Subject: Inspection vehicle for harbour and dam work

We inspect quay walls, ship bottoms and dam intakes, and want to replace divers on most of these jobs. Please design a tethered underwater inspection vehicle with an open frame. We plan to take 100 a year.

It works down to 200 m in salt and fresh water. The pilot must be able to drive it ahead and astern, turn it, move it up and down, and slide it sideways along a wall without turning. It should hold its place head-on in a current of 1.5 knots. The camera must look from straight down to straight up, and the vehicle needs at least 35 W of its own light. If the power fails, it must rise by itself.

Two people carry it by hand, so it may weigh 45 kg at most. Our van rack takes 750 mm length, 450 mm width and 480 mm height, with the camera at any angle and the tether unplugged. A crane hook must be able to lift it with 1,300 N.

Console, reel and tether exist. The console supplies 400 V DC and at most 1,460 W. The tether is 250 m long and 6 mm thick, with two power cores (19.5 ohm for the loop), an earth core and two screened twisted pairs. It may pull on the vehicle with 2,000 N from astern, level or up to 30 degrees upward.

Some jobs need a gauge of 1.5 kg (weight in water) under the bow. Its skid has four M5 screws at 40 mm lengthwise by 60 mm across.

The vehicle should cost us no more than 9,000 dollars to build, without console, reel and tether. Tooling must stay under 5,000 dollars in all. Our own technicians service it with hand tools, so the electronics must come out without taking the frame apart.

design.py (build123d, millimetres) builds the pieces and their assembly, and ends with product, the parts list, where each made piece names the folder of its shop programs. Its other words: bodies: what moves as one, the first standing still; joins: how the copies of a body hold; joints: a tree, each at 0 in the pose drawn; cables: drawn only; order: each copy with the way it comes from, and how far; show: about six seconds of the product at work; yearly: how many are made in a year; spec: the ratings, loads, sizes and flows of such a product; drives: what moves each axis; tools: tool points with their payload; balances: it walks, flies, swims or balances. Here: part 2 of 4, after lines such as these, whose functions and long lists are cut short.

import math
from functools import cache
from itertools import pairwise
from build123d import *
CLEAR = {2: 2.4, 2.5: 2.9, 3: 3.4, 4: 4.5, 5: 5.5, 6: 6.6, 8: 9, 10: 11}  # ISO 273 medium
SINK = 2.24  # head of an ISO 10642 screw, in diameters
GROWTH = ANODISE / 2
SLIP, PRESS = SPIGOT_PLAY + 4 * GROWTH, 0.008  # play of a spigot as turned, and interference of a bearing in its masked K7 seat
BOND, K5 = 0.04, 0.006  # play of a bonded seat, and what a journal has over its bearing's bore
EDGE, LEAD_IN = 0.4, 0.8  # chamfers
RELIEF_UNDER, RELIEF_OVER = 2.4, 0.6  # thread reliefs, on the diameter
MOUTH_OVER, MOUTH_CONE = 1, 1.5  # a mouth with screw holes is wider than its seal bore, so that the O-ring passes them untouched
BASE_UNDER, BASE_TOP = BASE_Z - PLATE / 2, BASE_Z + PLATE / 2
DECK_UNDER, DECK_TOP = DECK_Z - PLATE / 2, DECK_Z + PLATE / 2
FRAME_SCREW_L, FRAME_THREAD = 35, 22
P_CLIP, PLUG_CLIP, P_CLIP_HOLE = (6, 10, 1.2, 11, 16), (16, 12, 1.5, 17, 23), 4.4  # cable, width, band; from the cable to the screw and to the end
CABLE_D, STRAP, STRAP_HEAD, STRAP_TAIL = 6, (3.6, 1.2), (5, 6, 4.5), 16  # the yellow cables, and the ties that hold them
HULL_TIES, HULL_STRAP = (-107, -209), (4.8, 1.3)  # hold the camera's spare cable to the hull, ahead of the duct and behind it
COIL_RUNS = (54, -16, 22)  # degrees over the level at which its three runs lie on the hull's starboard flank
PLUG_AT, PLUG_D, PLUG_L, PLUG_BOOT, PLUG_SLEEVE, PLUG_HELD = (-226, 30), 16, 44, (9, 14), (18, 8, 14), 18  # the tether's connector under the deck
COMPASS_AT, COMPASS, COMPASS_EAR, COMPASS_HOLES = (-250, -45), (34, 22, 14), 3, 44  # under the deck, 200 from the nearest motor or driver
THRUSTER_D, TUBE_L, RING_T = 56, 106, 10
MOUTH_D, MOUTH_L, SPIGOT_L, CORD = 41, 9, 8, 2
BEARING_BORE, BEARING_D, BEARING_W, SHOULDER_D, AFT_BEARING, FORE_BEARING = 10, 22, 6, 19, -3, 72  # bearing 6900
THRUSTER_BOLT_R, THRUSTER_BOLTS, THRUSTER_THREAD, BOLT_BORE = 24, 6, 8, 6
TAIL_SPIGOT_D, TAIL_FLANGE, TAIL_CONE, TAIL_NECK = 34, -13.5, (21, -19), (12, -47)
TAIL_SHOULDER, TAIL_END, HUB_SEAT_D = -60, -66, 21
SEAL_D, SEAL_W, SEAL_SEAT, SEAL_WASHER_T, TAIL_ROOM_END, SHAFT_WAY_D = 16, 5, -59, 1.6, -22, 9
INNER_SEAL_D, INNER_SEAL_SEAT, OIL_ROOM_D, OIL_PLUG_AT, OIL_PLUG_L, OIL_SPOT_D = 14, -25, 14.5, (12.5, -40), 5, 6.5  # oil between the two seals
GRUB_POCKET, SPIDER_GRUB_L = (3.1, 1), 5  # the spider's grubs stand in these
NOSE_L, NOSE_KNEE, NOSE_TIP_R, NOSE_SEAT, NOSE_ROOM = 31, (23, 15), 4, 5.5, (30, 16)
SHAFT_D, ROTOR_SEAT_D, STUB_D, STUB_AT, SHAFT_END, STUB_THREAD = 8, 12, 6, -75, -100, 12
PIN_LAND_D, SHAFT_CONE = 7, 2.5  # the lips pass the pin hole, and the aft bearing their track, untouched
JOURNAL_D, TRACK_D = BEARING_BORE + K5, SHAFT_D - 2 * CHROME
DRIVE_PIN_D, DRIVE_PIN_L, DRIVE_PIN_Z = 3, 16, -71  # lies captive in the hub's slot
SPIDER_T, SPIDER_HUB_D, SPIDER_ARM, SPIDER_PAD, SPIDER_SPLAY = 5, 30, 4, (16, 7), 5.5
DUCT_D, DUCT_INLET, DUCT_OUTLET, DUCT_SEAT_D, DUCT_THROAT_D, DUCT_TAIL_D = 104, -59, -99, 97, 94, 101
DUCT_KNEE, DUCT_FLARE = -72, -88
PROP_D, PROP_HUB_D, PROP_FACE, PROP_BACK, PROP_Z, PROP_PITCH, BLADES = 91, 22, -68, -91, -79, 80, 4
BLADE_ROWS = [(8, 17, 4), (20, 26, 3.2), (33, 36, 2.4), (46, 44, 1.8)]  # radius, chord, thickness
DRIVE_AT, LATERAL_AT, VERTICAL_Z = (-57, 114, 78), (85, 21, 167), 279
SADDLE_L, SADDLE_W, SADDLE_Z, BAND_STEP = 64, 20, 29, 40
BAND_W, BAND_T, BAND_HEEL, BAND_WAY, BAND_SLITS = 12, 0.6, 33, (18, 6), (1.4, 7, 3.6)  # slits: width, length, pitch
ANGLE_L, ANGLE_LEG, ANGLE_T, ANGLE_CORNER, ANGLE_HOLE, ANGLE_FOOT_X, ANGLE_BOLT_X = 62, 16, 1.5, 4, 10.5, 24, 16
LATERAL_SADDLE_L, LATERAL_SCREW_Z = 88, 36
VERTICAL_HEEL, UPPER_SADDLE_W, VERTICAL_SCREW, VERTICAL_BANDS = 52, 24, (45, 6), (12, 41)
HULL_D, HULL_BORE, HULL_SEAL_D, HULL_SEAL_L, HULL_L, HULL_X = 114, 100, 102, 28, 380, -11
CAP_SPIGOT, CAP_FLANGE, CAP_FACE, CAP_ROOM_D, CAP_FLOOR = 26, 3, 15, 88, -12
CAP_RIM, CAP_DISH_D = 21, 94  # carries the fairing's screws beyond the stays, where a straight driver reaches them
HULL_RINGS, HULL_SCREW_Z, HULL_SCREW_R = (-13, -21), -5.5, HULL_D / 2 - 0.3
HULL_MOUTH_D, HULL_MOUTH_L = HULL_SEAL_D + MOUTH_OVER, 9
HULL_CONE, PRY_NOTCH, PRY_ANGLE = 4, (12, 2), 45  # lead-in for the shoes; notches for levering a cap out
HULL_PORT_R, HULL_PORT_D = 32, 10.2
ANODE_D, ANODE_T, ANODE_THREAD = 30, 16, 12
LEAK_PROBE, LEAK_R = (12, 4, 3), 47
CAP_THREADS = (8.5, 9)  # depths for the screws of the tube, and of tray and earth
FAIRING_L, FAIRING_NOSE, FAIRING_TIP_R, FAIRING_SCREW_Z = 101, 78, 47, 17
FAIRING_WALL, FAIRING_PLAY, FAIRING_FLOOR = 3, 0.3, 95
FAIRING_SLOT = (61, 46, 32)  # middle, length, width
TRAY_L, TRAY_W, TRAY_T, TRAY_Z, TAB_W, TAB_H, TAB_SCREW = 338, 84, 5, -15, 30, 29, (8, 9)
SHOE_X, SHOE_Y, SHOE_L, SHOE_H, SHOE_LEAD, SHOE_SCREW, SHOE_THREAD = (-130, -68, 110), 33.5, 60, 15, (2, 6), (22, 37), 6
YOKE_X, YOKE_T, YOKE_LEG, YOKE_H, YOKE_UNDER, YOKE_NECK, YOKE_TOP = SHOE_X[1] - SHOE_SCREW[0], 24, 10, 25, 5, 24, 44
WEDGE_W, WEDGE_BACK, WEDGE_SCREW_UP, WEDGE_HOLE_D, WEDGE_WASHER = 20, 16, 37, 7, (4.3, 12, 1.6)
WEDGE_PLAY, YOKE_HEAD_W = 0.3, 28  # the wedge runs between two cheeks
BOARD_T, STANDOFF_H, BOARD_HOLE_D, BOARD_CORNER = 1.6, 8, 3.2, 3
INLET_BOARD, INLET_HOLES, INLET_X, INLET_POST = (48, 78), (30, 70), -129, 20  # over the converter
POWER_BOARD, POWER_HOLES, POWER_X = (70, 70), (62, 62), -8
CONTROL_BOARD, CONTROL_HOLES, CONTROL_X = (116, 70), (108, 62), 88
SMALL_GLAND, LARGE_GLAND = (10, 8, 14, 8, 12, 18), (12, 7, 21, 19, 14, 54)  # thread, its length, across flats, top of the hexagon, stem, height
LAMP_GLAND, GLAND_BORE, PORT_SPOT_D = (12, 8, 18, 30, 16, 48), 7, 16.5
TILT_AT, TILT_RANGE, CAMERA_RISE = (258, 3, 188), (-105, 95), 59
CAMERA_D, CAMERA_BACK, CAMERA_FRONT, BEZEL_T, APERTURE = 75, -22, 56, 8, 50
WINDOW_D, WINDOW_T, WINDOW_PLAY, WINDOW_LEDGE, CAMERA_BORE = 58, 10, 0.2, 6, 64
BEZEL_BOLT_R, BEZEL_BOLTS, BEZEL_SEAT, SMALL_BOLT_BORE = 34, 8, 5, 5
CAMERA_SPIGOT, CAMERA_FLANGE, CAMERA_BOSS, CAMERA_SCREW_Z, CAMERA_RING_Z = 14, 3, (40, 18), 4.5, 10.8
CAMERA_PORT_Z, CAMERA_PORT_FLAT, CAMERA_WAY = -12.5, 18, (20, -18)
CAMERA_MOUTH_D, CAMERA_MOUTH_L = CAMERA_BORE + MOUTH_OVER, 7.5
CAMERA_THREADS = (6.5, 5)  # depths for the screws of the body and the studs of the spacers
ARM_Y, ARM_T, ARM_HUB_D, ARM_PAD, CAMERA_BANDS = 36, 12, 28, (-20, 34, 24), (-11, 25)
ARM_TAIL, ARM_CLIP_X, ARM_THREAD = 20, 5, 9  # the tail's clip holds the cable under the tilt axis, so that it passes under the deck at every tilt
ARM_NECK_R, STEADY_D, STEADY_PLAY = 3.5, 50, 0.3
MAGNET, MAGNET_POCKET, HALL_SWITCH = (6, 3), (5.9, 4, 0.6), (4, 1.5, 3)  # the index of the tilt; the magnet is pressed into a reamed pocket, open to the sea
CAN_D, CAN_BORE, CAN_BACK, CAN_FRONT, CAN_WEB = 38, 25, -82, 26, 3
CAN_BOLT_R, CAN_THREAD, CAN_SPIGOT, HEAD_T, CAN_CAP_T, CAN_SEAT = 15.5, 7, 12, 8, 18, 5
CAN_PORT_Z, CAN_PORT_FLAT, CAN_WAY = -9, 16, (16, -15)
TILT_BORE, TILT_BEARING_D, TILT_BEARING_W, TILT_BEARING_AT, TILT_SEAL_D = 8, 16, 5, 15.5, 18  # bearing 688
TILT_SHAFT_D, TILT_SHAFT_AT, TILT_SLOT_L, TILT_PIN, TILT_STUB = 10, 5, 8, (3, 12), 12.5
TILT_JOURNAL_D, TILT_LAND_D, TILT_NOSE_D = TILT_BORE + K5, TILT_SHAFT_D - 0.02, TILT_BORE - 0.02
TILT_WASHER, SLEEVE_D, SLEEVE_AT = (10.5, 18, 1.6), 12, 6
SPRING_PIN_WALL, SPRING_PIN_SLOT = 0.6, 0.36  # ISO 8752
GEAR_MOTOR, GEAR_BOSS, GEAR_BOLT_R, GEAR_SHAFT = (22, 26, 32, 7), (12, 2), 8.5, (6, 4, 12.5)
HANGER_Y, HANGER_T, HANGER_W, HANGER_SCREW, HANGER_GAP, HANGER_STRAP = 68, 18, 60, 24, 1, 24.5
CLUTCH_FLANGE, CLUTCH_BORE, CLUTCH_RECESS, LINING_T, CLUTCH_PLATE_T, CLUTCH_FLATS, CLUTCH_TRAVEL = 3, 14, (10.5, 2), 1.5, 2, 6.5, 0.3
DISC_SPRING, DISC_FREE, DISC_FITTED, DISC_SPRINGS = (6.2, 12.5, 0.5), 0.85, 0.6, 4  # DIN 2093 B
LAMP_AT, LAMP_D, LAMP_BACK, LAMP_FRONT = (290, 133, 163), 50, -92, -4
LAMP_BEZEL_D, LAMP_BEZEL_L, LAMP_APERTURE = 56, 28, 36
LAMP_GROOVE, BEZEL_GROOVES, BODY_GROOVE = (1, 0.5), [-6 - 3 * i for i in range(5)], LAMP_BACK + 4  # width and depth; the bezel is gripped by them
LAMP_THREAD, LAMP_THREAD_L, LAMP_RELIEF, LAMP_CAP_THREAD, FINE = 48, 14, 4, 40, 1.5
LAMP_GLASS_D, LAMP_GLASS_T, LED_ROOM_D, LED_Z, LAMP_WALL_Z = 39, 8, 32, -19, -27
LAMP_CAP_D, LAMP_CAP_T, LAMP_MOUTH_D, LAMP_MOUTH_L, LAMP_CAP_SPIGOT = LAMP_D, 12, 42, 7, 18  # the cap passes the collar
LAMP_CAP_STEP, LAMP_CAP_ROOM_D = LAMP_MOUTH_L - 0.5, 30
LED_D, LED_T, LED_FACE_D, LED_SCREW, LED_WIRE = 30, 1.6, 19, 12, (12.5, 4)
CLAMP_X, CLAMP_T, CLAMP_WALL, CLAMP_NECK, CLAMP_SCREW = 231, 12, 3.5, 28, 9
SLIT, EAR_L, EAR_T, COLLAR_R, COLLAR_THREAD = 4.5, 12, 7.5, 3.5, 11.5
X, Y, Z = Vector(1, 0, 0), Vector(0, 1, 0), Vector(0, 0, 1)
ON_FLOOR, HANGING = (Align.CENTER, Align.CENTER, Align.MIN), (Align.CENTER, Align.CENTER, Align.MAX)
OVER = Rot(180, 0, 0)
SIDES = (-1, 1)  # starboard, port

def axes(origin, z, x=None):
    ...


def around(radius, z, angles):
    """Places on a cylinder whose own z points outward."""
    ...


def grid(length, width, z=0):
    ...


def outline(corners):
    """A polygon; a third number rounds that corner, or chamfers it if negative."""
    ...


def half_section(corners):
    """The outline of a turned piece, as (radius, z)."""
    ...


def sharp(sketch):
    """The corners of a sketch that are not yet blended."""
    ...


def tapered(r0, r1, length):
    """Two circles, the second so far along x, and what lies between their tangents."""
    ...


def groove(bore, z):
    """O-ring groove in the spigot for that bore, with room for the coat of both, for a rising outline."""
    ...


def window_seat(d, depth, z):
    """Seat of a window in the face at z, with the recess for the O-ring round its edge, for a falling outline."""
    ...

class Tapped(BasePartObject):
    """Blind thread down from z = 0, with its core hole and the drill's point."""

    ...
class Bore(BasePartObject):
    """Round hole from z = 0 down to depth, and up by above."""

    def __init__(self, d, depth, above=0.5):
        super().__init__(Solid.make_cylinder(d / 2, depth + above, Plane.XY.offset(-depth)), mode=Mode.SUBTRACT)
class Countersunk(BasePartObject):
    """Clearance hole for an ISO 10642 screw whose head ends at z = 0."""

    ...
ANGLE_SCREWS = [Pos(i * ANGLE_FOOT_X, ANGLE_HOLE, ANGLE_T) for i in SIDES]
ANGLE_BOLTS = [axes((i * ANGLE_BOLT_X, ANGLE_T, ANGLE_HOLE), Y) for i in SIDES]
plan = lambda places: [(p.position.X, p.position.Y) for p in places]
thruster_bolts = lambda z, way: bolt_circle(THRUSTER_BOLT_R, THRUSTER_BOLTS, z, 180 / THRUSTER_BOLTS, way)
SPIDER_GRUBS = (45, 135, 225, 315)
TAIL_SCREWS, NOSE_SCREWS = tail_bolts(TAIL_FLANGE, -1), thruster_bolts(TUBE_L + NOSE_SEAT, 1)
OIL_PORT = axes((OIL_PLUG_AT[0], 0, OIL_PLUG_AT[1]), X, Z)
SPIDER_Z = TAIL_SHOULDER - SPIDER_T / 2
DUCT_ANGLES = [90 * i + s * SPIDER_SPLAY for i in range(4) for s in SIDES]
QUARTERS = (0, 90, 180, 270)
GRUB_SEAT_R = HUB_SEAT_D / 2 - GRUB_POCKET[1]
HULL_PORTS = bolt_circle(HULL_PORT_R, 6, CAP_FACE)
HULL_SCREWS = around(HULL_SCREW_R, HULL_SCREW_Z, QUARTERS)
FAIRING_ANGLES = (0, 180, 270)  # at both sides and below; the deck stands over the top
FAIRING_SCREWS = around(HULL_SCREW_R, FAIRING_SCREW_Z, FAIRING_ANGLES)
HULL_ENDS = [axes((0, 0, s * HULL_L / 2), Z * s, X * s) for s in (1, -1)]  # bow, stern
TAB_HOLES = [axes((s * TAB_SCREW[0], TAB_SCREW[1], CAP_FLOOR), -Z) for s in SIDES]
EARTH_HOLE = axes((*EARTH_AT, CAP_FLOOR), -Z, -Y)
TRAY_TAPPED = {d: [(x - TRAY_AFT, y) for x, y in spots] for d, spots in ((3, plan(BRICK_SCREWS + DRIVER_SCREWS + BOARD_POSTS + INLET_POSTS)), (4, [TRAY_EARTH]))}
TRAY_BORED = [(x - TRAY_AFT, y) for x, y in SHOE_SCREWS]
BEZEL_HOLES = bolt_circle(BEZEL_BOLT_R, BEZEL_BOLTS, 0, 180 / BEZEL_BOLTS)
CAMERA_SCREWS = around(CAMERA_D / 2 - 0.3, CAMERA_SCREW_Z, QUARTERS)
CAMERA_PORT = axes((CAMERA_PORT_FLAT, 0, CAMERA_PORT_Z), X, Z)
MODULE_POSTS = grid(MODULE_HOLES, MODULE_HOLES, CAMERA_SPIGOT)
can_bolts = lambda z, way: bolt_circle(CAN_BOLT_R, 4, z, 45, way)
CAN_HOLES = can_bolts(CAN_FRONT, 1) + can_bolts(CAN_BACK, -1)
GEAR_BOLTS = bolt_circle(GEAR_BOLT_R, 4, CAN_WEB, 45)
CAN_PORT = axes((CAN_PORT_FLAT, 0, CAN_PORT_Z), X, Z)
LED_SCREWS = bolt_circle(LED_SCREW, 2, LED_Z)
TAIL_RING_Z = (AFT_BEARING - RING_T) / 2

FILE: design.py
SEAL_STEP, OIL_END = SEAL_SEAT + SEAL_WASHER_T, INNER_SEAL_SEAT - SEAL_W


def make_tail_cone():
    r, land, seat, oil = THRUSTER_D / 2, (TAIL_SPIGOT_D - SLIP) / 2, (HUB_SEAT_D - SLIP) / 2, OIL_ROOM_D / 2
    with BuildPart() as tail:
        revolve(half_section([
            (seat, TAIL_END, -EDGE), (seat, TAIL_SHOULDER), (TAIL_NECK[0], TAIL_SHOULDER), (*TAIL_NECK, 20), TAIL_CONE, (r, TAIL_FLANGE - 1), (r, -RING_T, -EDGE), (land, -RING_T),
            *groove(TAIL_SPIGOT_D, TAIL_RING_Z), (land, AFT_BEARING, -EDGE), (SHOULDER_D / 2, AFT_BEARING), (SHOULDER_D / 2, TAIL_ROOM_END), (SHAFT_WAY_D / 2, TAIL_ROOM_END),
            (SHAFT_WAY_D / 2, INNER_SEAL_SEAT), (INNER_SEAL_D / 2, INNER_SEAL_SEAT), (INNER_SEAL_D / 2, OIL_END), (oil, OIL_END - 1), (oil, SEAL_STEP),
            (SEAL_D / 2, SEAL_STEP), (SEAL_D / 2, TAIL_END, -EDGE)]), Axis.Z)
        with Locations(*TAIL_SCREWS):
            Bore(BOLT_BORE, 0, above=10)
            Bore(CLEAR[3], -RING_T - TAIL_FLANGE)
        with Locations(OIL_PORT):
            Bore(OIL_SPOT_D, 0, above=5)
            Bore(3, OIL_PLUG_AT[0] - oil + 1)
        with Locations(*around(GRUB_SEAT_R, SPIDER_Z, QUARTERS)):
            Bore(GRUB_POCKET[0], 0, above=2 * GRUB_POCKET[1])
    return tail.part


def make_nose_cone():
    """z = 0 is the tube's end."""
    r, land, room = THRUSTER_D / 2, (MOUTH_D - SLIP) / 2, NOSE_ROOM[0] / 2
    with BuildPart() as nose:
        revolve(half_section([
            (land, -SPIGOT_L, -EDGE), *groove(MOUTH_D, -SPIGOT_L / 2), (land, 0), (r, 0, -EDGE), (r, NOSE_KNEE[1] - 6, 6), (*NOSE_KNEE, 20), (NOSE_TIP_R, NOSE_L, 6), (0, NOSE_L),
            (0, NOSE_ROOM[1] - SPIGOT_L), (room, NOSE_ROOM[1] - SPIGOT_L), (room, -SPIGOT_L, -EDGE)]), Axis.Z)
        with Locations(*thruster_bolts(NOSE_SEAT, 1)):
            Bore(BOLT_BORE, 0, above=NOSE_L)
            Bore(CLEAR[3], NOSE_SEAT)
    return nose.part


TRACK = (PROP_FACE + SHAFT_CONE, AFT_BEARING - EDGE - SHAFT_CONE)


def make_propeller_shaft():
    """It steps up from the propeller: thread, pin, the track of the seals, which its chrome brings to size, and the aft journal"""
    r, track, pin, stub, seat, collar = JOURNAL_D / 2, TRACK_D / 2, PIN_LAND_D / 2, STUB_D / 2, (ROTOR_SEAT_D - BOND) / 2, AFT_BEARING + BEARING_W
    with BuildPart() as shaft:
        revolve(half_section([
            (0, SHAFT_END), (stub, SHAFT_END, -LEAD_IN), (stub, STUB_AT), (pin, STUB_AT + EDGE), (pin, PROP_FACE), (track, TRACK[0]), (track, TRACK[1]), (r, TRACK[1] + SHAFT_CONE),
            (r, collar), (seat, collar), (seat, FORE_BEARING), (r, FORE_BEARING), (r, FORE_BEARING + BEARING_W, -EDGE), (0, FORE_BEARING + BEARING_W)]), Axis.Z)
        with Locations(axes((pin, 0, DRIVE_PIN_Z), X)):
            Bore(DRIVE_PIN_D, PIN_LAND_D + 0.5)
    return shaft.part


def spider_outline():
    tip = DUCT_SEAT_D / 2 - 0.05
    with BuildSketch() as spider:
        Circle(SPIDER_HUB_D / 2)
        with PolarLocations(0, 4):
            Rectangle(tip, SPIDER_ARM, align=(Align.MIN, Align.CENTER))
        with PolarLocations(tip - SPIDER_PAD[1], 4):
            Rectangle(2 * SPIDER_PAD[1], SPIDER_PAD[0], align=(Align.MIN, Align.CENTER))
        Circle(tip, mode=Mode.INTERSECT)
        fillet(sharp(spider), 0.6)
    return spider.sketch


def make_duct_spider():
    with BuildPart() as spider:
        extrude(spider_outline(), SPIDER_T, dir=Z)
        Bore(HUB_SEAT_D, 0, above=SPIDER_T)
        with Locations(*around(DUCT_SEAT_D / 2, SPIDER_T / 2, DUCT_ANGLES)):
            Bore(2.5, SPIDER_PAD[1] + 0.3)
        with Locations(*around(SPIDER_HUB_D / 2, SPIDER_T / 2, SPIDER_GRUBS)):
            Bore(3, (SPIDER_HUB_D - HUB_SEAT_D) / 2 + 1)
    return spider.part


def make_duct():
    r, seat, throat, tail, step = DUCT_D / 2, DUCT_SEAT_D / 2, DUCT_THROAT_D / 2, DUCT_TAIL_D / 2, TAIL_SHOULDER - SPIDER_T
    with BuildPart() as duct:
        revolve(half_section([
            (tail, DUCT_OUTLET, -EDGE), (r, DUCT_KNEE, 200), (r, DUCT_INLET, 1), (seat, DUCT_INLET, 1), (seat, step), (throat, step, -EDGE), (throat, DUCT_FLARE, 60), (seat, DUCT_OUTLET, -EDGE)]), Axis.Z)
        with Locations(*around(r, SPIDER_Z, DUCT_ANGLES)):
            Bore(CLEAR[2.5], r - seat + 0.1)
    return duct.part


def make_right_propeller():
    with BuildPart() as blade:
        for radius, chord, thick in BLADE_ROWS:
            with BuildSketch(Plane((radius, 0, PROP_Z), x_dir=Y, z_dir=X)):
                SlotOverall(chord, thick, rotation=math.degrees(math.atan2(PROP_PITCH, 2 * math.pi * radius)))
        loft()
        with Locations((0, 0, PROP_Z)):
            Cylinder(PROP_D / 2, PROP_D, rotation=(0, 0, 180), mode=Mode.INTERSECT)
    hub, play = PROP_HUB_D / 2, 0.15
    with BuildPart() as propeller:
        with PolarLocations(0, BLADES, 45):
            add(blade.part)
        revolve(half_section([(0, PROP_BACK), (hub, PROP_BACK, 3), (hub, PROP_FACE, -EDGE), (0, PROP_FACE)]), Axis.Z)
        with Locations((0, 0, PROP_FACE)):
            Bore(PIN_LAND_D + 2 * play, PROP_FACE - STUB_AT + EDGE)
            Bore(STUB_D + 2 * play, PROP_FACE - PROP_BACK)
            Box(DRIVE_PIN_L + 1, DRIVE_PIN_D + 2 * play, PROP_FACE - DRIVE_PIN_Z + DRIVE_PIN_D / 2, align=HANGING, mode=Mode.SUBTRACT)  # the nut seats its floor on the pin
    return propeller.part


def make_left_propeller():
    with BuildPart() as propeller:
        add(mirror(make_right_propeller(), Plane.XZ, mode=Mode.PRIVATE))
    return propeller.part


# Saddles lie about the thruster's axis, with their heel toward +x
DRIVE_HEEL, LATERAL_HEEL = DRIVE_AT[2] - BASE_TOP, DECK_UNDER - LATERAL_AT[2]
BANDS = [SADDLE_Z + s * BAND_STEP / 2 for s in SIDES]
SADDLE_SPAN = (SADDLE_Z - SADDLE_L / 2, SADDLE_Z + SADDLE_L / 2)
LATERAL_SPAN = (SADDLE_Z - LATERAL_SADDLE_L / 2, SADDLE_Z + LATERAL_SADDLE_L / 2)
VERTICAL_SPAN = (0, VERTICAL_Z - DECK_TOP)
SADDLE_BOLTS = [axes((DRIVE_HEEL - ANGLE_HOLE, SADDLE_W / 2, SADDLE_Z + i * ANGLE_BOLT_X), Y) for i in SIDES]
LATERAL_HOLES = [axes((LATERAL_HEEL, 0, SADDLE_Z + s * LATERAL_SCREW_Z), X) for s in SIDES]
VERTICAL_HOLES = [Pos(VERTICAL_SCREW[0], s * VERTICAL_SCREW[1], VERTICAL_SPAN[1]) for s in SIDES]


def band_ways(bands):
    with BuildSketch(Plane.XZ) as ways:
        with Locations(*[(BAND_HEEL + BAND_WAY[1] / 2, z) for z in bands]):
            SlotOverall(*BAND_WAY, rotation=90)
    return ways.sketch


def saddle(heel, width, span, bands):
    with BuildPart() as block:
        with Locations((0, 0, span[0])):
            Box(heel, width, span[1] - span[0], align=(Align.MIN, Align.CENTER, Align.MIN))
            Bore(THRUSTER_D, 0, above=span[1] - span[0])
        extrude(band_ways(bands), width, both=True, mode=Mode.SUBTRACT)
    return block.part


def make_drive_saddle():
    with BuildPart() as block:
        add(saddle(DRIVE_HEEL, SADDLE_W, SADDLE_SPAN, BANDS))
        with Locations(*SADDLE_BOLTS):
            Bore(CLEAR[4], SADDLE_W)
    return block.part


def make_lateral_saddle():
    with BuildPart() as block:
        add(saddle(LATERAL_HEEL, UPPER_SADDLE_W, LATERAL_SPAN, BANDS))
        with Locations(*LATERAL_HOLES):
            Bore(5, LATERAL_HEEL - THRUSTER_D / 2 + 1)
    return block.part


def make_vertical_saddle():
    """One stands on each side of the thruster, so that the thrust tilts neither"""
    with BuildPart() as block:
        add(saddle(VERTICAL_HEEL, UPPER_SADDLE_W, VERTICAL_SPAN, VERTICAL_BANDS))
        with Locations(*VERTICAL_HOLES):
            Tapped(5, FRAME_THREAD)
    return block.part


def bent(legs, t, r):
    """Section of a sheet bent square on that inner radius."""
    return outline([(0, 0, r + t), (legs[0], 0), (legs[0], t), (t, t, r), (t, legs[1]), (0, legs[1])])


def make_saddle_angle():
    with BuildPart() as angle:
        extrude(Plane.YZ * bent((ANGLE_LEG, ANGLE_LEG), ANGLE_T, ANGLE_T), ANGLE_L / 2, both=True)
        fillet(angle.edges().filter_by(Axis.Z).group_by(Axis.Y)[-1] + angle.edges().filter_by(Axis.Y).group_by(Axis.Z)[-1], ANGLE_CORNER)
        with Locations(*ANGLE_SCREWS, *ANGLE_BOLTS):
            Bore(CLEAR[4], ANGLE_T)
    return angle.part


# ---------------------------------------------------------------- pressure hull
HULL_HOLES = [end * screw for end in HULL_ENDS for screw in HULL_SCREWS]
CAP_HOLES = around((HULL_MOUTH_D - SLIP) / 2, HULL_SCREW_Z, QUARTERS)
CAP_SEAT_R = HULL_D / 2 - FAIRING_WALL - FAIRING_PLAY / 2
CAP_FAIRING_HOLES = around(CAP_SEAT_R, FAIRING_SCREW_Z, FAIRING_ANGLES)


def pry_notches():
    with BuildSketch(Plane.YZ) as notches:
        with Locations(*[(0, s * HULL_L / 2) for s in SIDES]):
            SlotOverall(PRY_NOTCH[0], 2 * PRY_NOTCH[1])
    return notches.sketch


def make_hull_tube():
    r, mouth, seal, bore, end = HULL_D / 2, HULL_MOUTH_D / 2, HULL_SEAL_D / 2, HULL_BORE / 2, HULL_L / 2
    bow = [(r, end, -EDGE), (mouth, end, -LEAD_IN), (mouth, end - HULL_MOUTH_L), (seal, end - HULL_MOUTH_L - MOUTH_CONE), (seal, end - HULL_SEAL_L),
           (bore, end - HULL_SEAL_L - HULL_CONE)]
    with BuildPart() as tube:
        revolve(half_section(bow + [(radius, -z, *edge) for radius, z, *edge in bow[::-1]]), Axis.Z)
        with Locations(*HULL_HOLES):
            Countersunk(4, HULL_SCREW_R - mouth + 0.5)
        extrude(Rot(0, 0, PRY_ANGLE) * pry_notches(), HULL_D, both=True, mode=Mode.SUBTRACT)
    return tube.part


def make_hull_cap():
    r, land, collar, room, dish = HULL_D / 2, (HULL_SEAL_D - SLIP) / 2, (HULL_MOUTH_D - SLIP) / 2, CAP_ROOM_D / 2, CAP_DISH_D / 2
    with BuildPart() as cap:
        revolve(half_section([
            (land, -CAP_SPIGOT, -LEAD_IN), *[c for z in sorted(HULL_RINGS) for c in groove(HULL_SEAL_D, z)], (land, -HULL_MOUTH_L - EDGE), (collar, EDGE - HULL_MOUTH_L), (collar, 0),
            (r, 0, -EDGE), (r, CAP_FLANGE, -EDGE), (CAP_SEAT_R, CAP_FLANGE), (CAP_SEAT_R, CAP_RIM, -LEAD_IN), (dish, CAP_RIM, -EDGE), (dish, CAP_FACE),
            (0, CAP_FACE), (0, CAP_FLOOR), (room, CAP_FLOOR), (room, -CAP_SPIGOT, -LEAD_IN)]), Axis.Z)
        with Locations(*HULL_PORTS):
            Bore(HULL_PORT_D, CAP_FACE - CAP_FLOOR)
        with Locations((0, 0, CAP_FACE)):
            Tapped(6, ANODE_THREAD)
        with Locations(*CAP_HOLES):
            Tapped(4, CAP_THREADS[0])
        with Locations(*CAP_FAIRING_HOLES):
            Bore(3, CAP_SEAT_R - dish + 0.5)
        with Locations(*TAB_HOLES, EARTH_HOLE):
            Tapped(4, CAP_THREADS[1])
    return cap.part


def fairing_section(wall):
    """A skirt, and an oval nose of two arcs."""
    r, knee, reach = HULL_D / 2, CAP_FLANGE + FAIRING_L - FAIRING_NOSE, FAIRING_NOSE - FAIRING_TIP_R
    flank = (r**2 + reach**2 - FAIRING_TIP_R**2) / (2 * (r - FAIRING_TIP_R))
    turn = math.degrees(math.atan2(reach, flank - r))
    with BuildSketch(Plane.XZ) as section:
        with BuildLine():
            side = CenterArc((r - flank, knee), flank - wall, 0, turn)
            tip = CenterArc((0, knee + reach), FAIRING_TIP_R - wall, turn, 90 - turn)
            Polyline(tip @ 1, (0, CAP_FLANGE), (r - wall, CAP_FLANGE), side @ 0)
        make_face()
        if wall:
            split(bisect_by=Plane.XZ.offset(-CAP_FLANGE - FAIRING_FLOOR))
    return section.sketch


def fairing_slot():
    with BuildSketch(Plane.YZ) as slot:
        with Locations((0, CAP_FLANGE + FAIRING_SLOT[0])):
            SlotOverall(*FAIRING_SLOT[1:], rotation=90)
    return slot.sketch

def make_hull_fairing():
    with BuildPart() as fairing:
        revolve(fairing_section(0).faces(), Axis.Z)
        revolve(fairing_section(FAIRING_WALL).faces(), Axis.Z, mode=Mode.SUBTRACT)
        extrude(fairing_slot(), HULL_D, both=True, mode=Mode.SUBTRACT)  # the cables leave at both sides
        with Locations(*FAIRING_SCREWS):
            Countersunk(3, FAIRING_WALL + 0.5)
    return fairing.part


TRAY_NECK, TRAY_BEND = 4 * TRAY_T, 1.5 * TRAY_T
TRAY_TAB_HOLES = [axes((TRAY_T, s * TAB_SCREW[0], TAB_SCREW[1] - TRAY_Z), X) for s in SIDES]


def tray_bed():
    with BuildSketch() as bed:
        with Locations((TRAY_NECK, 0)):
            RectangleRounded(TRAY_L - TRAY_NECK, TRAY_W, BOARD_CORNER, align=(Align.MIN, Align.CENTER))
    return bed.sketch


def make_electronics_tray():
    """Comes out with the stern cap, and spreads the heat of converter and drivers to the shoes; x = 0 is the tab's back"""
    with BuildPart() as tray:
        extrude(Plane.XZ * bent((TRAY_NECK, TAB_H), TRAY_T, TRAY_BEND), TAB_W / 2, both=True)
        extrude(tray_bed(), TRAY_T)
        for d, spots in TRAY_TAPPED.items():
            with Locations(*[(x, y, TRAY_T) for x, y in spots]):
                Bore(d, TRAY_T)
        with Locations(*[(x, y, TRAY_T) for x, y in TRAY_BORED]):
            Bore(CLEAR[3], TRAY_T)
        with Locations(*TRAY_TAB_HOLES):
            Bore(CLEAR[4], TRAY_T)
    return tray.part


BORE_R, SHOULDER_UP, RAMP = HULL_BORE / 2, TRAY_Z + TRAY_T + YOKE_H, YOKE_NECK + YOKE_T / 2  # on the ramp, y + z is constant
SHOE_HOLES = [axes((SHOE_SCREW[1], TRAY_Z, i * SHOE_SCREW[0]), Y) for i in SIDES]
YOKE_HOLES = [axes((s * SHOE_SCREW[1], SHOULDER_UP, 0), Y) for s in SIDES]
YOKE_THREAD, WEDGE_HOLE = Pos(0, WEDGE_SCREW_UP, -YOKE_T / 2) * OVER, Pos(0, WEDGE_SCREW_UP, WEDGE_BACK)


def make_heat_shoe():
    """Carries the tray in the tube's bare bore, on which the wedge presses it; it passes the heat and the earth to the wall; z is the hull's axis"""
    (drop, run), end = SHOE_LEAD, SHOE_L / 2
    with BuildPart() as shoe:
        with BuildSketch():
            with Locations((SHOE_Y, TRAY_Z)):
                Rectangle(BORE_R, SHOE_H, align=(Align.MIN, Align.MAX))
        extrude(amount=end, both=True)
        revolve(half_section([(0, -end), (BORE_R - drop, -end), (BORE_R, run - end), (BORE_R, end - run), (BORE_R - drop, end), (0, end)]), Axis.Z, mode=Mode.INTERSECT)
        with Locations(*SHOE_HOLES):
            Tapped(3, SHOE_THREAD)
    return shoe.part


def yoke_outline():
    outer, inner, foot = TRAY_W / 2, TRAY_W / 2 - YOKE_LEG, TRAY_Z + TRAY_T
    half = [(inner, YOKE_UNDER, 3.5), (inner, foot), (outer, foot), (outer, SHOULDER_UP, -1), (inner - 1, SHOULDER_UP, 6), (YOKE_HEAD_W / 2, YOKE_NECK, 3.5), (YOKE_HEAD_W / 2, YOKE_TOP, -1)]
    return outline(half + [(-x, *rest) for x, *rest in half[::-1]])


def over_ramp():
    """What lies beyond the ramp, seen from the side."""
    return Plane.YZ * outline([(YOKE_NECK, RAMP - YOKE_NECK), (BORE_R, RAMP - BORE_R), (BORE_R, WEDGE_BACK), (YOKE_NECK, WEDGE_BACK)])


def make_tray_yoke():
    """Bridges the converter, and leads the wedge's push down into the shoes; z is the hull's axis"""
    with BuildPart() as yoke:
        extrude(yoke_outline(), YOKE_T / 2, both=True)
        extrude(over_ramp(), (WEDGE_W + WEDGE_PLAY) / 2, both=True, mode=Mode.SUBTRACT)
        with Locations(*YOKE_HOLES):
            Bore(CLEAR[3], YOKE_H)
        with Locations(YOKE_THREAD):
            Bore(4, YOKE_T)
    return yoke.part


def make_tray_wedge():
    """It goes in with the tray, 1.5 down the ramp, captive on its screw and between the yoke's cheeks. A long key, through the bow's mouth,
    then draws it up against the top of the bore, with about 700 N"""
    (drop, run), aft = SHOE_LEAD, RAMP - BORE_R
    with BuildPart() as wedge:
        extrude(over_ramp(), WEDGE_W / 2, both=True)
        split(bisect_by=Plane.XZ.offset(WEDGE_W - BORE_R), keep=Keep.BOTTOM)
        revolve(half_section([(0, aft), (BORE_R, aft), (BORE_R, WEDGE_BACK - run), (BORE_R - drop, WEDGE_BACK), (0, WEDGE_BACK)]), Axis.Z, mode=Mode.INTERSECT)
        with Locations(WEDGE_HOLE):
            Bore(WEDGE_HOLE_D, YOKE_T)
    return wedge.part


def board(size, holes):
    with BuildPart() as card:
        with BuildSketch():
            RectangleRounded(*size, BOARD_CORNER)
            with Locations(*grid(*holes)):
                Circle(BOARD_HOLE_D / 2, mode=Mode.SUBTRACT)
        extrude(amount=BOARD_T)
    return card.part


def make_inlet_board():
    return board(INLET_BOARD, INLET_HOLES)


def make_power_board():
    return board(POWER_BOARD, POWER_HOLES)


def make_control_board():
    return board(CONTROL_BOARD, CONTROL_HOLES)


# ---------------------------------------------------------------- camera and its tilt drive
CAMERA_L = CAMERA_FRONT - CAMERA_BACK
ARM_NECK = (CAMERA_BANDS[0] + BAND_W / 2 + ARM_NECK_R, CAMERA_BANDS[1] - BAND_W / 2 - ARM_NECK_R)
ARM_CLIP = axes((ARM_CLIP_X, ARM_TAIL, ARM_T / 2), Y, -X)
ARM_CLIP_HOLE = ARM_CLIP * Pos(P_CLIP[3], 0)
CAMERA_CAP_HOLES = around((CAMERA_MOUTH_D - SLIP) / 2, CAMERA_SCREW_Z, QUARTERS)


def make_camera_body():
    """z = 0 is the rear end."""
    r, mouth, bore, ledge = CAMERA_D / 2, CAMERA_MOUTH_D / 2, CAMERA_BORE / 2, CAMERA_L - WINDOW_T - WINDOW_LEDGE
    with BuildPart() as body:
        revolve(half_section([
            (r, 0, -EDGE), (r, CAMERA_L, -EDGE), *window_seat(WINDOW_D, WINDOW_T, CAMERA_L), (APERTURE / 2 - 1, CAMERA_L - WINDOW_T), (APERTURE / 2 - 1, ledge),
            (bore, ledge), (bore, CAMERA_MOUTH_L + MOUTH_CONE), (mouth, CAMERA_MOUTH_L), (mouth, 0, -LEAD_IN)]), Axis.Z)
        with Locations(*[Pos(0, 0, CAMERA_L) * p for p in BEZEL_HOLES]):
            Tapped(2.5, CAN_THREAD)
        with Locations(*CAMERA_SCREWS):
            Countersunk(3, r - mouth + 0.5)
    return body.part


def make_camera_bezel():
    with BuildPart() as bezel:
        revolve(half_section([(CAMERA_D / 2, 0, -EDGE), (CAMERA_D / 2, BEZEL_T, -LEAD_IN), (APERTURE / 2, BEZEL_T, -3), (APERTURE / 2, 0, -EDGE)]), Axis.Z)
        with Locations(*[Pos(0, 0, BEZEL_SEAT) * p for p in BEZEL_HOLES]):
            Bore(SMALL_BOLT_BORE, 0, above=BEZEL_T)
            Bore(CLEAR[2.5], BEZEL_SEAT)
    return bezel.part


def window(d, t):
    with BuildPart() as pane:
        revolve(half_section([(0, -t), (d / 2, -t, -EDGE), (d / 2, 0, -0.2), (0, 0)]), Axis.Z)
    return pane.part


def make_camera_window():
    return window(WINDOW_D, WINDOW_T)


def make_camera_cap():
    r, land, collar, boss, end = CAMERA_D / 2, (CAMERA_BORE - SLIP) / 2, (CAMERA_MOUTH_D - SLIP) / 2, CAMERA_BOSS[0] / 2, -CAMERA_FLANGE - CAMERA_BOSS[1]
    with BuildPart() as cap:
        revolve(half_section([
            (0, end), (boss, end, -LEAD_IN), (boss, -CAMERA_FLANGE), (r, -CAMERA_FLANGE, -1.5), (r, 0, -EDGE), (collar, 0), (collar, CAMERA_MOUTH_L - EDGE), (land, CAMERA_MOUTH_L + EDGE),
            *groove(CAMERA_BORE, CAMERA_RING_Z), (land, CAMERA_SPIGOT, -LEAD_IN), (CAMERA_WAY[0] / 2, CAMERA_SPIGOT, -LEAD_IN), (CAMERA_WAY[0] / 2, CAMERA_WAY[1]), (0, CAMERA_WAY[1])]), Axis.Z)
        with Locations(CAMERA_PORT):
            Bore(PORT_SPOT_D, 0, above=boss - CAMERA_PORT_FLAT + 1)
            Bore(SMALL_GLAND[0], CAMERA_PORT_FLAT - CAMERA_WAY[0] / 2 + 2)
        with Locations(*CAMERA_CAP_HOLES):
            Tapped(3, CAMERA_THREADS[0])
        with Locations(*MODULE_POSTS):
            Tapped(2, CAMERA_THREADS[1])
    return cap.part


def make_camera_arm():
    """z = 0 is the back, on which the bands lie."""
    with BuildPart() as arm:
        extrude(arm_profile(), ARM_T, dir=Z)
        with Locations((0, -CAMERA_RISE, ARM_Y + ARM_T)):
            Cylinder(CAMERA_D / 2, CAMERA_L, rotation=(0, 90, 0), mode=Mode.SUBTRACT)
        Bore(CLUTCH_BORE, 0, above=ARM_T)
        with Locations(ARM_CLIP_HOLE):
            Tapped(4, ARM_THREAD)
    return arm.part


def arm_profile():
    """Seen from port, upside down: x is forward, -y is up."""
    (aft, bow, height), (left, right), hub, inside = ARM_PAD, ARM_NECK, ARM_HUB_D / 2, ARM_NECK_R
    low, high = height / 2 - CAMERA_RISE, -height / 2 - CAMERA_RISE
    return outline([(-hub, ARM_TAIL, 3), (-hub, -hub, 8), (left, low + ARM_T, 20), (left, low, inside), (aft, low, 2), (aft, high, 2), (bow, high, 2), (bow, low, 2),
                    (right, low, inside), (right, low + ARM_T, 20), (hub, -hub, 20), (hub, ARM_TAIL, 3)])


MAGNET_SEAT = axes((0, MAGNET_POCKET[1] - STEADY_D / 2, ARM_T / 2), -Y)


def steady_profile():
    (aft, bow, height), (left, right) = ARM_PAD, ARM_NECK
    with BuildSketch() as steady:
        Circle(STEADY_D / 2)
        with Locations((left, 0)):
            Rectangle(right - left, CAMERA_RISE, align=(Align.MIN, Align.MIN))
        with Locations((aft, CAMERA_RISE)):
            RectangleRounded(bow - aft, height, 2, align=(Align.MIN, Align.CENTER))
        fillet(sharp(steady), ARM_NECK_R)
    return steady.sketch


def make_camera_steady():
    """Turns on the tilt can and carries the camera's port side, so that no knock bends the shaft; z = 0 is the back"""
    with BuildPart() as steady:
        extrude(steady_profile(), ARM_T, dir=Z)
        with Locations((0, CAMERA_RISE, ARM_Y + ARM_T)):
            Cylinder(CAMERA_D / 2, CAMERA_L, rotation=(0, 90, 0), mode=Mode.SUBTRACT)
        Bore(CAN_D + STEADY_PLAY, 0, above=ARM_T)
        with Locations(MAGNET_SEAT):
            Bore(MAGNET_POCKET[0], MAGNET_POCKET[2], above=MAGNET_POCKET[1] + 1)
            with Locations((0, 0, MAGNET_POCKET[1] - LEAD_IN)):  # a lead-in for the brittle magnet
                Cone(MAGNET_POCKET[0] / 2, MAGNET_POCKET[0] / 2 + 2 * LEAD_IN, 2 * LEAD_IN, align=ON_FLOOR, mode=Mode.SUBTRACT)
    return steady.part


def make_tilt_can():
    r, bore = CAN_D / 2, CAN_BORE / 2
    with BuildPart() as can:
        revolve(half_section([
            (r, CAN_BACK, -EDGE), (r, CAN_FRONT, -EDGE), (bore, CAN_FRONT, -LEAD_IN), (bore, CAN_WEB), (GEAR_BOSS[0] / 2 + 0.05, CAN_WEB), (GEAR_BOSS[0] / 2 + 0.05, 0), (bore, 0), (bore, CAN_BACK, -LEAD_IN)]), Axis.Z)
        with Locations(*GEAR_BOLTS):
            Bore(CLEAR[2.5], CAN_WEB)
        with Locations(*CAN_HOLES):
            Tapped(2.5, CAN_THREAD)
    return can.part


HEAD_END = CAN_FRONT + HEAD_T
TILT_SEAL_AT = HEAD_END - SEAL_W - 1
TILT_LEDGE = TILT_SEAL_AT - TILT_WASHER[2]


def make_tilt_head():
    r, land, inner, seat = CAN_D / 2, (CAN_BORE - SLIP) / 2, CAN_FRONT - CAN_SPIGOT, (TILT_BEARING_D + BOND) / 2
    with BuildPart() as head:
        revolve(half_section([
            (land, inner, -EDGE), *groove(CAN_BORE, CAN_FRONT - CAN_SPIGOT / 2), (land, CAN_FRONT), (r, CAN_FRONT, -EDGE), (r, HEAD_END, -EDGE), (TILT_SEAL_D / 2, HEAD_END, -EDGE),
            (TILT_SEAL_D / 2, TILT_LEDGE), (seat, TILT_LEDGE, -0.2), (seat, TILT_BEARING_AT), (TILT_BEARING_D / 2 - 1, TILT_BEARING_AT), (TILT_BEARING_D / 2 - 1, inner)]), Axis.Z)
        with Locations(*can_bolts(CAN_FRONT + CAN_SEAT, 1)):
            Bore(SMALL_BOLT_BORE, 0, above=HEAD_T)
            Bore(CLEAR[2.5], CAN_SEAT)
    return head.part


CAN_CAP_SEAT = 15


def make_tilt_cap():
    """z = 0 is the can's end."""
    r, land, way = CAN_D / 2, (CAN_BORE - SLIP) / 2, CAN_WAY[0] / 2
    with BuildPart() as cap:
        revolve(half_section([
            (0, -CAN_CAP_T), (r, -CAN_CAP_T, -EDGE), (r, 0, -EDGE), (land, 0), *groove(CAN_BORE, SPIGOT_L / 2), (land, SPIGOT_L, -EDGE), (way, SPIGOT_L, -EDGE), (way, CAN_WAY[1]), (0, CAN_WAY[1])]), Axis.Z)
        with Locations(CAN_PORT):
            Bore(PORT_SPOT_D, 0, above=r)
            Bore(SMALL_GLAND[0], CAN_PORT_FLAT - way + 2.5)
        with Locations(*can_bolts(-CAN_CAP_SEAT, -1)):
            Bore(SMALL_BOLT_BORE, 0, above=CAN_CAP_T)
            Bore(CLEAR[2.5], CAN_CAP_SEAT)
    return cap.part


TILT_SHOULDER = TILT_BEARING_AT + 2 * TILT_BEARING_W
ARM_IN = ARM_Y + TILT_AT[1]
CLUTCH_AT, CLUTCH_PLATE_AT, CLUTCH_PIN_AT = ARM_IN - LINING_T - CLUTCH_FLANGE, ARM_IN + ARM_T + LINING_T, ARM_IN + ARM_T / 2
DISCS_AT = CLUTCH_PLATE_AT + CLUTCH_PLATE_T
TILT_LAND_END, FLATS_AT, TILT_STUB_AT = HEAD_END - 0.5, CLUTCH_PLATE_AT - 2 * CLUTCH_TRAVEL, DISCS_AT - CLUTCH_TRAVEL
TILT_SHAFT_END = TILT_STUB_AT + TILT_STUB
TILT_SLOT = (GEAR_SHAFT[1] + BOND, TILT_SLOT_L)


def make_tilt_shaft():
    r, journal, nose, stub = TILT_LAND_D / 2, TILT_JOURNAL_D / 2, TILT_NOSE_D / 2, STUB_D / 2
    with BuildPart() as shaft:
        revolve(half_section([
            (0, TILT_SHAFT_AT), (journal, TILT_SHAFT_AT, -EDGE), (journal, TILT_SHOULDER), (r, TILT_SHOULDER), (r, TILT_LAND_END), (nose, TILT_LAND_END + SHAFT_CONE),
            (nose, TILT_STUB_AT, -EDGE), (stub, TILT_STUB_AT), (stub, TILT_SHAFT_END, -LEAD_IN), (0, TILT_SHAFT_END)]), Axis.Z)
        with Locations((0, 0, TILT_SHAFT_AT)):  # the two flats of the motor's shaft are bonded in it
            Box(TILT_SHAFT_D, *TILT_SLOT, align=ON_FLOOR, mode=Mode.SUBTRACT)
        with Locations(*[(0, s * (CLUTCH_FLATS + TILT_BORE) / 2, FLATS_AT) for s in SIDES]):  # drive the clutch plate
            Box(TILT_BORE, TILT_BORE, TILT_STUB, align=ON_FLOOR, mode=Mode.SUBTRACT)
        with Locations(axes((nose, 0, CLUTCH_PIN_AT), X)):
            Bore(TILT_PIN[0], TILT_BORE + 0.5)
    return shaft.part


def make_tilt_sleeve():
    """Keeps the prongs of the shaft from spreading, and the bearings on it"""
    r, bore = SLEEVE_D / 2, (TILT_JOURNAL_D + BOND) / 2
    with BuildPart() as sleeve:
        revolve(half_section([(r, SLEEVE_AT, -EDGE), (r, TILT_BEARING_AT, -1), (bore, TILT_BEARING_AT, -0.2), (bore, SLEEVE_AT)]), Axis.Z)
    return sleeve.part


def make_clutch_hub():
    """Pinned to the shaft; the arm can turn on its barrel, between the linings"""
    r, barrel, bore, face, end = ARM_HUB_D / 2, (CLUTCH_BORE - BOND) / 2 - GROWTH, TILT_BORE / 2, CLUTCH_AT + CLUTCH_FLANGE, CLUTCH_PLATE_AT - CLUTCH_TRAVEL
    recess, floor = CLUTCH_RECESS[0] / 2, CLUTCH_AT + CLUTCH_RECESS[1]
    with BuildPart() as hub:
        revolve(half_section([(r, CLUTCH_AT, -EDGE), (r, face), (barrel, face), (barrel, end, -EDGE), (bore, end), (bore, floor), (recess, floor), (recess, CLUTCH_AT)]), Axis.Z)
        with Locations(axes((barrel, 0, CLUTCH_PIN_AT), X)):
            Bore(TILT_PIN[0], CLUTCH_BORE + 0.5)
    return hub.part


def clutch_plate_outline():
    play = 0.3
    with BuildSketch() as plate:
        Circle(ARM_HUB_D / 2)
        with BuildSketch(mode=Mode.SUBTRACT):
            Circle((TILT_BORE + play) / 2)
            Rectangle(ARM_HUB_D, CLUTCH_FLATS + play, mode=Mode.INTERSECT)
    return plate.sketch


def make_clutch_plate():
    with BuildPart() as plate:
        extrude(clutch_plate_outline(), CLUTCH_PLATE_T, dir=Z)
    return plate.part


HANGER_UP = DECK_UNDER - TILT_AT[2]
hanger_holes = lambda reach: [axes((s * HANGER_SCREW, reach, 0), Y * reach) for s in SIDES]


def half_clamp_outline(reach):
    """One half of the clamp round the tilt can, from the gap out to y = reach."""
    gap, end = math.copysign(HANGER_GAP / 2, reach), HANGER_W / 2
    with BuildSketch() as half:
        add(outline([(-end, gap), (end, gap), (end, reach, 2), (-end, reach, 2)]))
        Circle(CAN_D / 2, mode=Mode.SUBTRACT)
    return half.sketch


def half_clamp(reach, hole):
    with BuildPart() as half:
        extrude(half_clamp_outline(reach), HANGER_T / 2, both=True)
        with Locations(*hanger_holes(reach)):
            Bore(hole, abs(reach))
    return half.part


def make_tilt_hanger():
    """Its two threads take the deck's screws from above and the strap's from below"""
    return half_clamp(HANGER_UP, 5)


def make_tilt_strap():
    return half_clamp(-HANGER_STRAP, CLEAR[5])


# ---------------------------------------------------------------- lamp
COLLAR_UP = DECK_UNDER - LAMP_AT[2]
PINCH = axes((LAMP_D / 2 + CLAMP_WALL + EAR_L / 2, -SLIT / 2 - EAR_T, 0), -Y)  # where the head of the pinch screw bears
COLLAR_HOLES = [axes((s * CLAMP_SCREW, COLLAR_UP, 0), Y) for s in SIDES]


def collar_outline():
    """It hangs by its neck, which points to +y; the ears point to +x."""
    outer = LAMP_D / 2 + CLAMP_WALL
    with BuildSketch() as collar:
        Circle(outer)
        Rectangle(CLAMP_NECK, COLLAR_UP, align=(Align.CENTER, Align.MIN))
        Rectangle(outer + EAR_L, SLIT + 2 * EAR_T, align=(Align.MIN, Align.CENTER))
        fillet([v for v in sharp(collar) if v.Y < COLLAR_UP - 0.1], COLLAR_R)
        Circle(LAMP_D / 2, mode=Mode.SUBTRACT)
    return collar.sketch


def make_lamp_collar():
    with BuildPart() as collar:
        extrude(collar_outline(), CLAMP_T / 2, both=True)
        Box(2 * LAMP_D, SLIT, CLAMP_T, align=(Align.MIN, Align.CENTER, Align.CENTER), mode=Mode.SUBTRACT)
        with Locations(PINCH):
            Bore(CLEAR[4], EAR_T + 1)
            Bore(4, 2 * EAR_T + SLIT + 0.5)
        with Locations(*COLLAR_HOLES):
            Tapped(4, COLLAR_THREAD)
    return collar.part


LAMP_THREAD_END = LAMP_FRONT - LAMP_THREAD_L
LAMP_CORE = LAMP_CAP_THREAD - FINE
LAMP_CAP_THREAD_END = LAMP_BACK + LAMP_CAP_SPIGOT + 2 * FINE


def ring_groove(r, z):
    """A fine groove round a lamp, for a rising outline."""
    width, depth = LAMP_GROOVE
    return [(r, z - width / 2), (r - depth, z - width / 2), (r - depth, z + width / 2), (r, z + width / 2)]


def make_lamp_body():
    r, thread, root, mouth = LAMP_D / 2, LAMP_THREAD / 2, (LAMP_THREAD - RELIEF_UNDER) / 2, LAMP_MOUTH_D / 2
    with BuildPart() as body:
        revolve(half_section([
            (r, LAMP_BACK, -EDGE), *ring_groove(r, BODY_GROOVE),
            (r, LAMP_THREAD_END - LAMP_RELIEF), (root, LAMP_THREAD_END - LAMP_RELIEF), (root, LAMP_THREAD_END), (thread, LAMP_THREAD_END), (thread, LAMP_FRONT, -1),
            *window_seat(LAMP_GLASS_D, LAMP_GLASS_T, LAMP_FRONT), (LED_ROOM_D / 2, LAMP_FRONT - LAMP_GLASS_T), (LED_ROOM_D / 2, LED_Z), (0, LED_Z),
            (0, LAMP_WALL_Z), (LAMP_CORE / 2, LAMP_WALL_Z), (LAMP_CORE / 2, LAMP_CAP_THREAD_END), (LAMP_CAP_THREAD / 2, LAMP_CAP_THREAD_END),
            (LAMP_CAP_THREAD / 2, LAMP_BACK + LAMP_MOUTH_L), (mouth, LAMP_BACK + LAMP_MOUTH_L), (mouth, LAMP_BACK, -LEAD_IN)]), Axis.Z)
        with Locations(*LED_SCREWS):
            Bore(2.5, LED_Z - LAMP_WALL_Z)
        with Locations((0, LED_WIRE[0], LED_Z)):
            Bore(LED_WIRE[1], LED_Z - LAMP_WALL_Z)
    return body.part


def make_lamp_bezel():
    r, thread, skirt, relief = LAMP_BEZEL_D / 2, LAMP_THREAD / 2, LAMP_D / 2 + 0.1, LAMP_FRONT - LAMP_RELIEF
    with BuildPart() as bezel:
        revolve(half_section([
            (r - 2, -LAMP_BEZEL_L), (r, 5 - LAMP_BEZEL_L), *[c for z in sorted(BEZEL_GROOVES) for c in ring_groove(r, z)],
            (r, 0, 1.5), (LAMP_APERTURE / 2, 0, -2), (LAMP_APERTURE / 2, LAMP_FRONT), (thread + RELIEF_OVER / 2, LAMP_FRONT), (thread + RELIEF_OVER / 2, relief),
            (thread, relief), (thread, LAMP_THREAD_END - 2), (skirt, LAMP_THREAD_END - 2), (skirt, -LAMP_BEZEL_L)]), Axis.Z)
    return bezel.part


def make_lamp_cap():
    """z = 0 is the body's end."""
    r, land, thread, root = LAMP_CAP_D / 2, (LAMP_MOUTH_D - SLIP) / 2, LAMP_CAP_THREAD / 2, (LAMP_CAP_THREAD - RELIEF_UNDER) / 2
    step, port, room = LAMP_CAP_STEP, LAMP_GLAND[0] / 2, LAMP_CAP_ROOM_D / 2
    with BuildPart() as cap:
        revolve(half_section([
            (r, -LAMP_CAP_T, -3), (r, 0, -EDGE), (land, 0), *groove(LAMP_MOUTH_D, step / 2), (land, step, -EDGE), (root, step), (root, step + LAMP_RELIEF), (thread, step + LAMP_RELIEF),
            (thread, LAMP_CAP_SPIGOT, -1), (room, LAMP_CAP_SPIGOT, -EDGE), (room, 0), (port, 0), (port, -LAMP_CAP_T)]), Axis.Z)
    return cap.part


def make_lamp_window():
    return window(LAMP_GLASS_D, LAMP_GLASS_T)


# ---------------------------------------------------------------- bought parts
KEY = {2: 1.5, 2.5: 2, 3: 2.5, 4: 3, 5: 4, 6: 5, 8: 6, 10: 8}
CAP_HEAD = {2: 3.8, 2.5: 4.5, 3: 5.5, 4: 7, 5: 8.5, 6: 10, 8: 13, 10: 16}
BUTTON_HEAD = {2.5: (4.7, 1.4), 3: (5.7, 1.65), 4: (7.6, 2.2)}
NUT = {4: (7, 3.2, 5), 5: (8, 4.7, 6.2), 6: (10, 5.2, 7), 8: (13, 6.8, 9.2)}  # across flats, hexagon, height with the nylon ring
WASHER = {5: (5.3, 10, 1), 6: (6.4, 12, 1.6), 8: (8.4, 16, 1.6), 10: (10.5, 20, 2)}
THIN_NUT = {6: (10, 3, 3), 10: (16, 5, 5)}


@cache
def screw(kind, d, length):
    r, key = d / 2, KEY[d] * 0.8
    if kind == "ISO4762":
        head, top, key = [(r, 0), (CAP_HEAD[d] / 2, 0), (CAP_HEAD[d] / 2, d, -d / 10)], d, KEY[d]
    elif kind == "ISO7380":
        across, top = BUTTON_HEAD[d]
        head = [(r, 0), (across / 2, 0), (across / 2, top * 0.2), (across * 0.38, top * 0.72), (across * 0.27, top)]
    elif kind == "ISO10642":
        head, top = [(r, r - SINK * r), (SINK * r, 0)], 0
    else:
        head, top, key = [(r, 0)], 0, r
    with BuildPart() as part:
        revolve(half_section([(0, -length), (r, -length, -d / 10), *head, (0, top)]), Axis.Z)
        with BuildSketch(Plane.XY.offset(top)):
            RegularPolygon(key / 2, 6, major_radius=False)
        extrude(amount=-0.45 * d, mode=Mode.SUBTRACT)
    return part.part


@cache
def nut(d, thin=False):
    flats, hexagon, height = (THIN_NUT if thin else NUT)[d]
    with BuildPart() as part:
        with BuildSketch():
            RegularPolygon(flats / 2, 6, major_radius=False)
        extrude(amount=hexagon)
        if not thin:
            Cylinder(0.46 * flats, height, align=ON_FLOOR)
        Bore(d, 0, above=height)
    return part.part


@cache
def washer(bore, outside, t):
    with BuildPart() as part:
        Cylinder(outside / 2, t, align=ON_FLOOR)
        Bore(bore, 0, above=t)
    return part.part


@cache
def o_ring(bore, cord=CORD):
    with BuildPart() as part:
        Torus((bore + cord) / 2, cord / 2)
    return part.part


def race(bore, outside, width):
    with BuildPart() as part:
        revolve(half_section([(outside / 2, 0, -0.3), (outside / 2, width, -0.3), (bore / 2, width, -0.3), (bore / 2, 0, -0.3)]), Axis.Z)
    return part.part


def dowel(d, length):
    with BuildPart() as part:
        Cylinder(d / 2, length, align=ON_FLOOR)
        chamfer(part.edges().filter_by(GeomType.CIRCLE), d / 10)
    return part.part


def spring_pin(d, length):
    with BuildPart() as part:
        Cylinder(d / 2, length, align=ON_FLOOR)
        chamfer(part.edges().filter_by(GeomType.CIRCLE), SPRING_PIN_WALL / 2)
        Bore(d - 2 * SPRING_PIN_WALL, 0, above=length)
        Box(SPRING_PIN_SLOT, d, length, align=(Align.CENTER, Align.MAX, Align.MIN), mode=Mode.SUBTRACT)
    return part.part


def make_disc_spring():
    """Drawn as fitted, with its outer edge on z = 0."""
    bore, outside, t = DISC_SPRING
    with BuildPart() as disc:
        revolve(half_section([(outside / 2, 0), (outside / 2, t), (bore / 2, DISC_FITTED), (bore / 2, DISC_FITTED - t)]), Axis.Z)
    return disc.part


def make_index_magnet():
    with BuildPart() as magnet:
        Cylinder(MAGNET[0] / 2, MAGNET[1], align=ON_FLOOR)
        chamfer(magnet.edges().filter_by(GeomType.CIRCLE), 0.2)
    return magnet.part


def make_index_switch():
    """With the bed of epoxy in which it lies on the can's bore"""
    with BuildPart() as switch:
        with Locations((0, -CAN_BORE / 2)):
            Box(*HALL_SWITCH, align=(Align.CENTER, Align.MIN, Align.CENTER))
        Cylinder((CAN_BORE - BOND) / 2, HALL_SWITCH[2], mode=Mode.INTERSECT)
    return switch.part


def make_leak_probe():
    with BuildPart() as probe:
        Box(*LEAK_PROBE, align=HANGING)
    return probe.part


def make_anode():
    with BuildPart() as anode:
        revolve(half_section([(CLEAR[6] / 2, 0), (ANODE_D / 2, 0), (ANODE_D / 2, ANODE_T, 4), (CLEAR[6] / 2, ANODE_T)]), Axis.Z)
    return anode.part


def make_heading_sensor():
    length, width, height = COMPASS
    with BuildPart() as sensor:
        with BuildSketch():
            RectangleRounded(COMPASS_HOLES + 12, width, 4)
        extrude(amount=COMPASS_EAR)
        with BuildSketch():
            RectangleRounded(length, width, 2)
        extrude(amount=height)
        with Locations((0, 0, height)):  # the boot of its cable
            Cone(PLUG_BOOT[0] / 2 + 1, PLUG_BOOT[0] / 2, PLUG_BOOT[1], align=ON_FLOOR)
            Bore(CABLE_D, 0, above=PLUG_BOOT[1])
        with Locations(*[(i * COMPASS_HOLES / 2, 0, COMPASS_EAR) for i in SIDES]):
            Bore(CLEAR[4], COMPASS_EAR)
    return sensor.part


def connector_half(sleeve=()):
    """Moulded onto its cable, which leaves toward +z; the pins in the face at z = 0 are not drawn"""
    r, (tip, boot) = PLUG_D / 2, PLUG_BOOT
    with BuildPart() as half:
        revolve(half_section([(0, 0), (r, 0), *sleeve, (r, PLUG_L - boot), (tip / 2, PLUG_L), (CABLE_D / 2, PLUG_L), (CABLE_D / 2, PLUG_L - boot), (0, PLUG_L - boot)]), Axis.Z)
    return half.part


def make_tether_plug():
    d, over, back = PLUG_SLEEVE
    return connector_half([(PLUG_D / 2, -over), (d / 2, -over), (d / 2, back), (PLUG_D / 2, back)])


def cable_tie(d, second=None):
    """Drawn shut round a rod or cable, and a second one that lies beside it toward +x; its head is at -x."""
    (width, t), r = STRAP, d / 2
    with BuildPart() as tie:
        with BuildSketch():
            for more, mode in ((t, Mode.ADD), (0, Mode.SUBTRACT)):
                add(tapered(r + more, second / 2 + more, r + second / 2), mode=mode) if second else Circle(r + more, mode=mode)
            with Locations((-r - t / 2, 0)):
                Rectangle(STRAP_TAIL, t, align=(Align.MAX, Align.CENTER))
        extrude(amount=width / 2, both=True)
        with Locations((-r - t / 2, 0)):
            Box(*STRAP_HEAD, align=(Align.MAX, Align.CENTER, Align.CENTER))
    return tie.part


COIL_R = HULL_D / 2 + BAND_T + CABLE_D / 2

def make_hull_tie():
    """Drawn shut round the hull and the runs of the spare cable, with its head on top and its tail cut off; x points to starboard and y up."""
    (width, t), core = HULL_STRAP, (HULL_D - CABLE_D) / 2
    spread = math.degrees(math.acos(core / COIL_R))
    corners = [(core, min(COIL_RUNS) - spread), *[(COIL_R, a) for a in sorted(COIL_RUNS)], (core, max(COIL_RUNS) + spread)]
    with BuildSketch() as held:
        Circle(core)
        Polygon((0, 0), *plan([Rot(0, 0, a) * Pos(r, 0) for r, a in corners]), align=None)
    with BuildPart() as tie:
        with BuildSketch():
            offset(held.sketch, CABLE_D / 2 + t)
            offset(held.sketch, CABLE_D / 2, mode=Mode.SUBTRACT)
        extrude(amount=width / 2, both=True)
        with Locations((0, HULL_D / 2 + t / 2)):
            Box(STRAP_HEAD[1], STRAP_HEAD[0], width + 2 * t, align=(Align.CENTER, Align.MIN, Align.CENTER))
    return tie.part
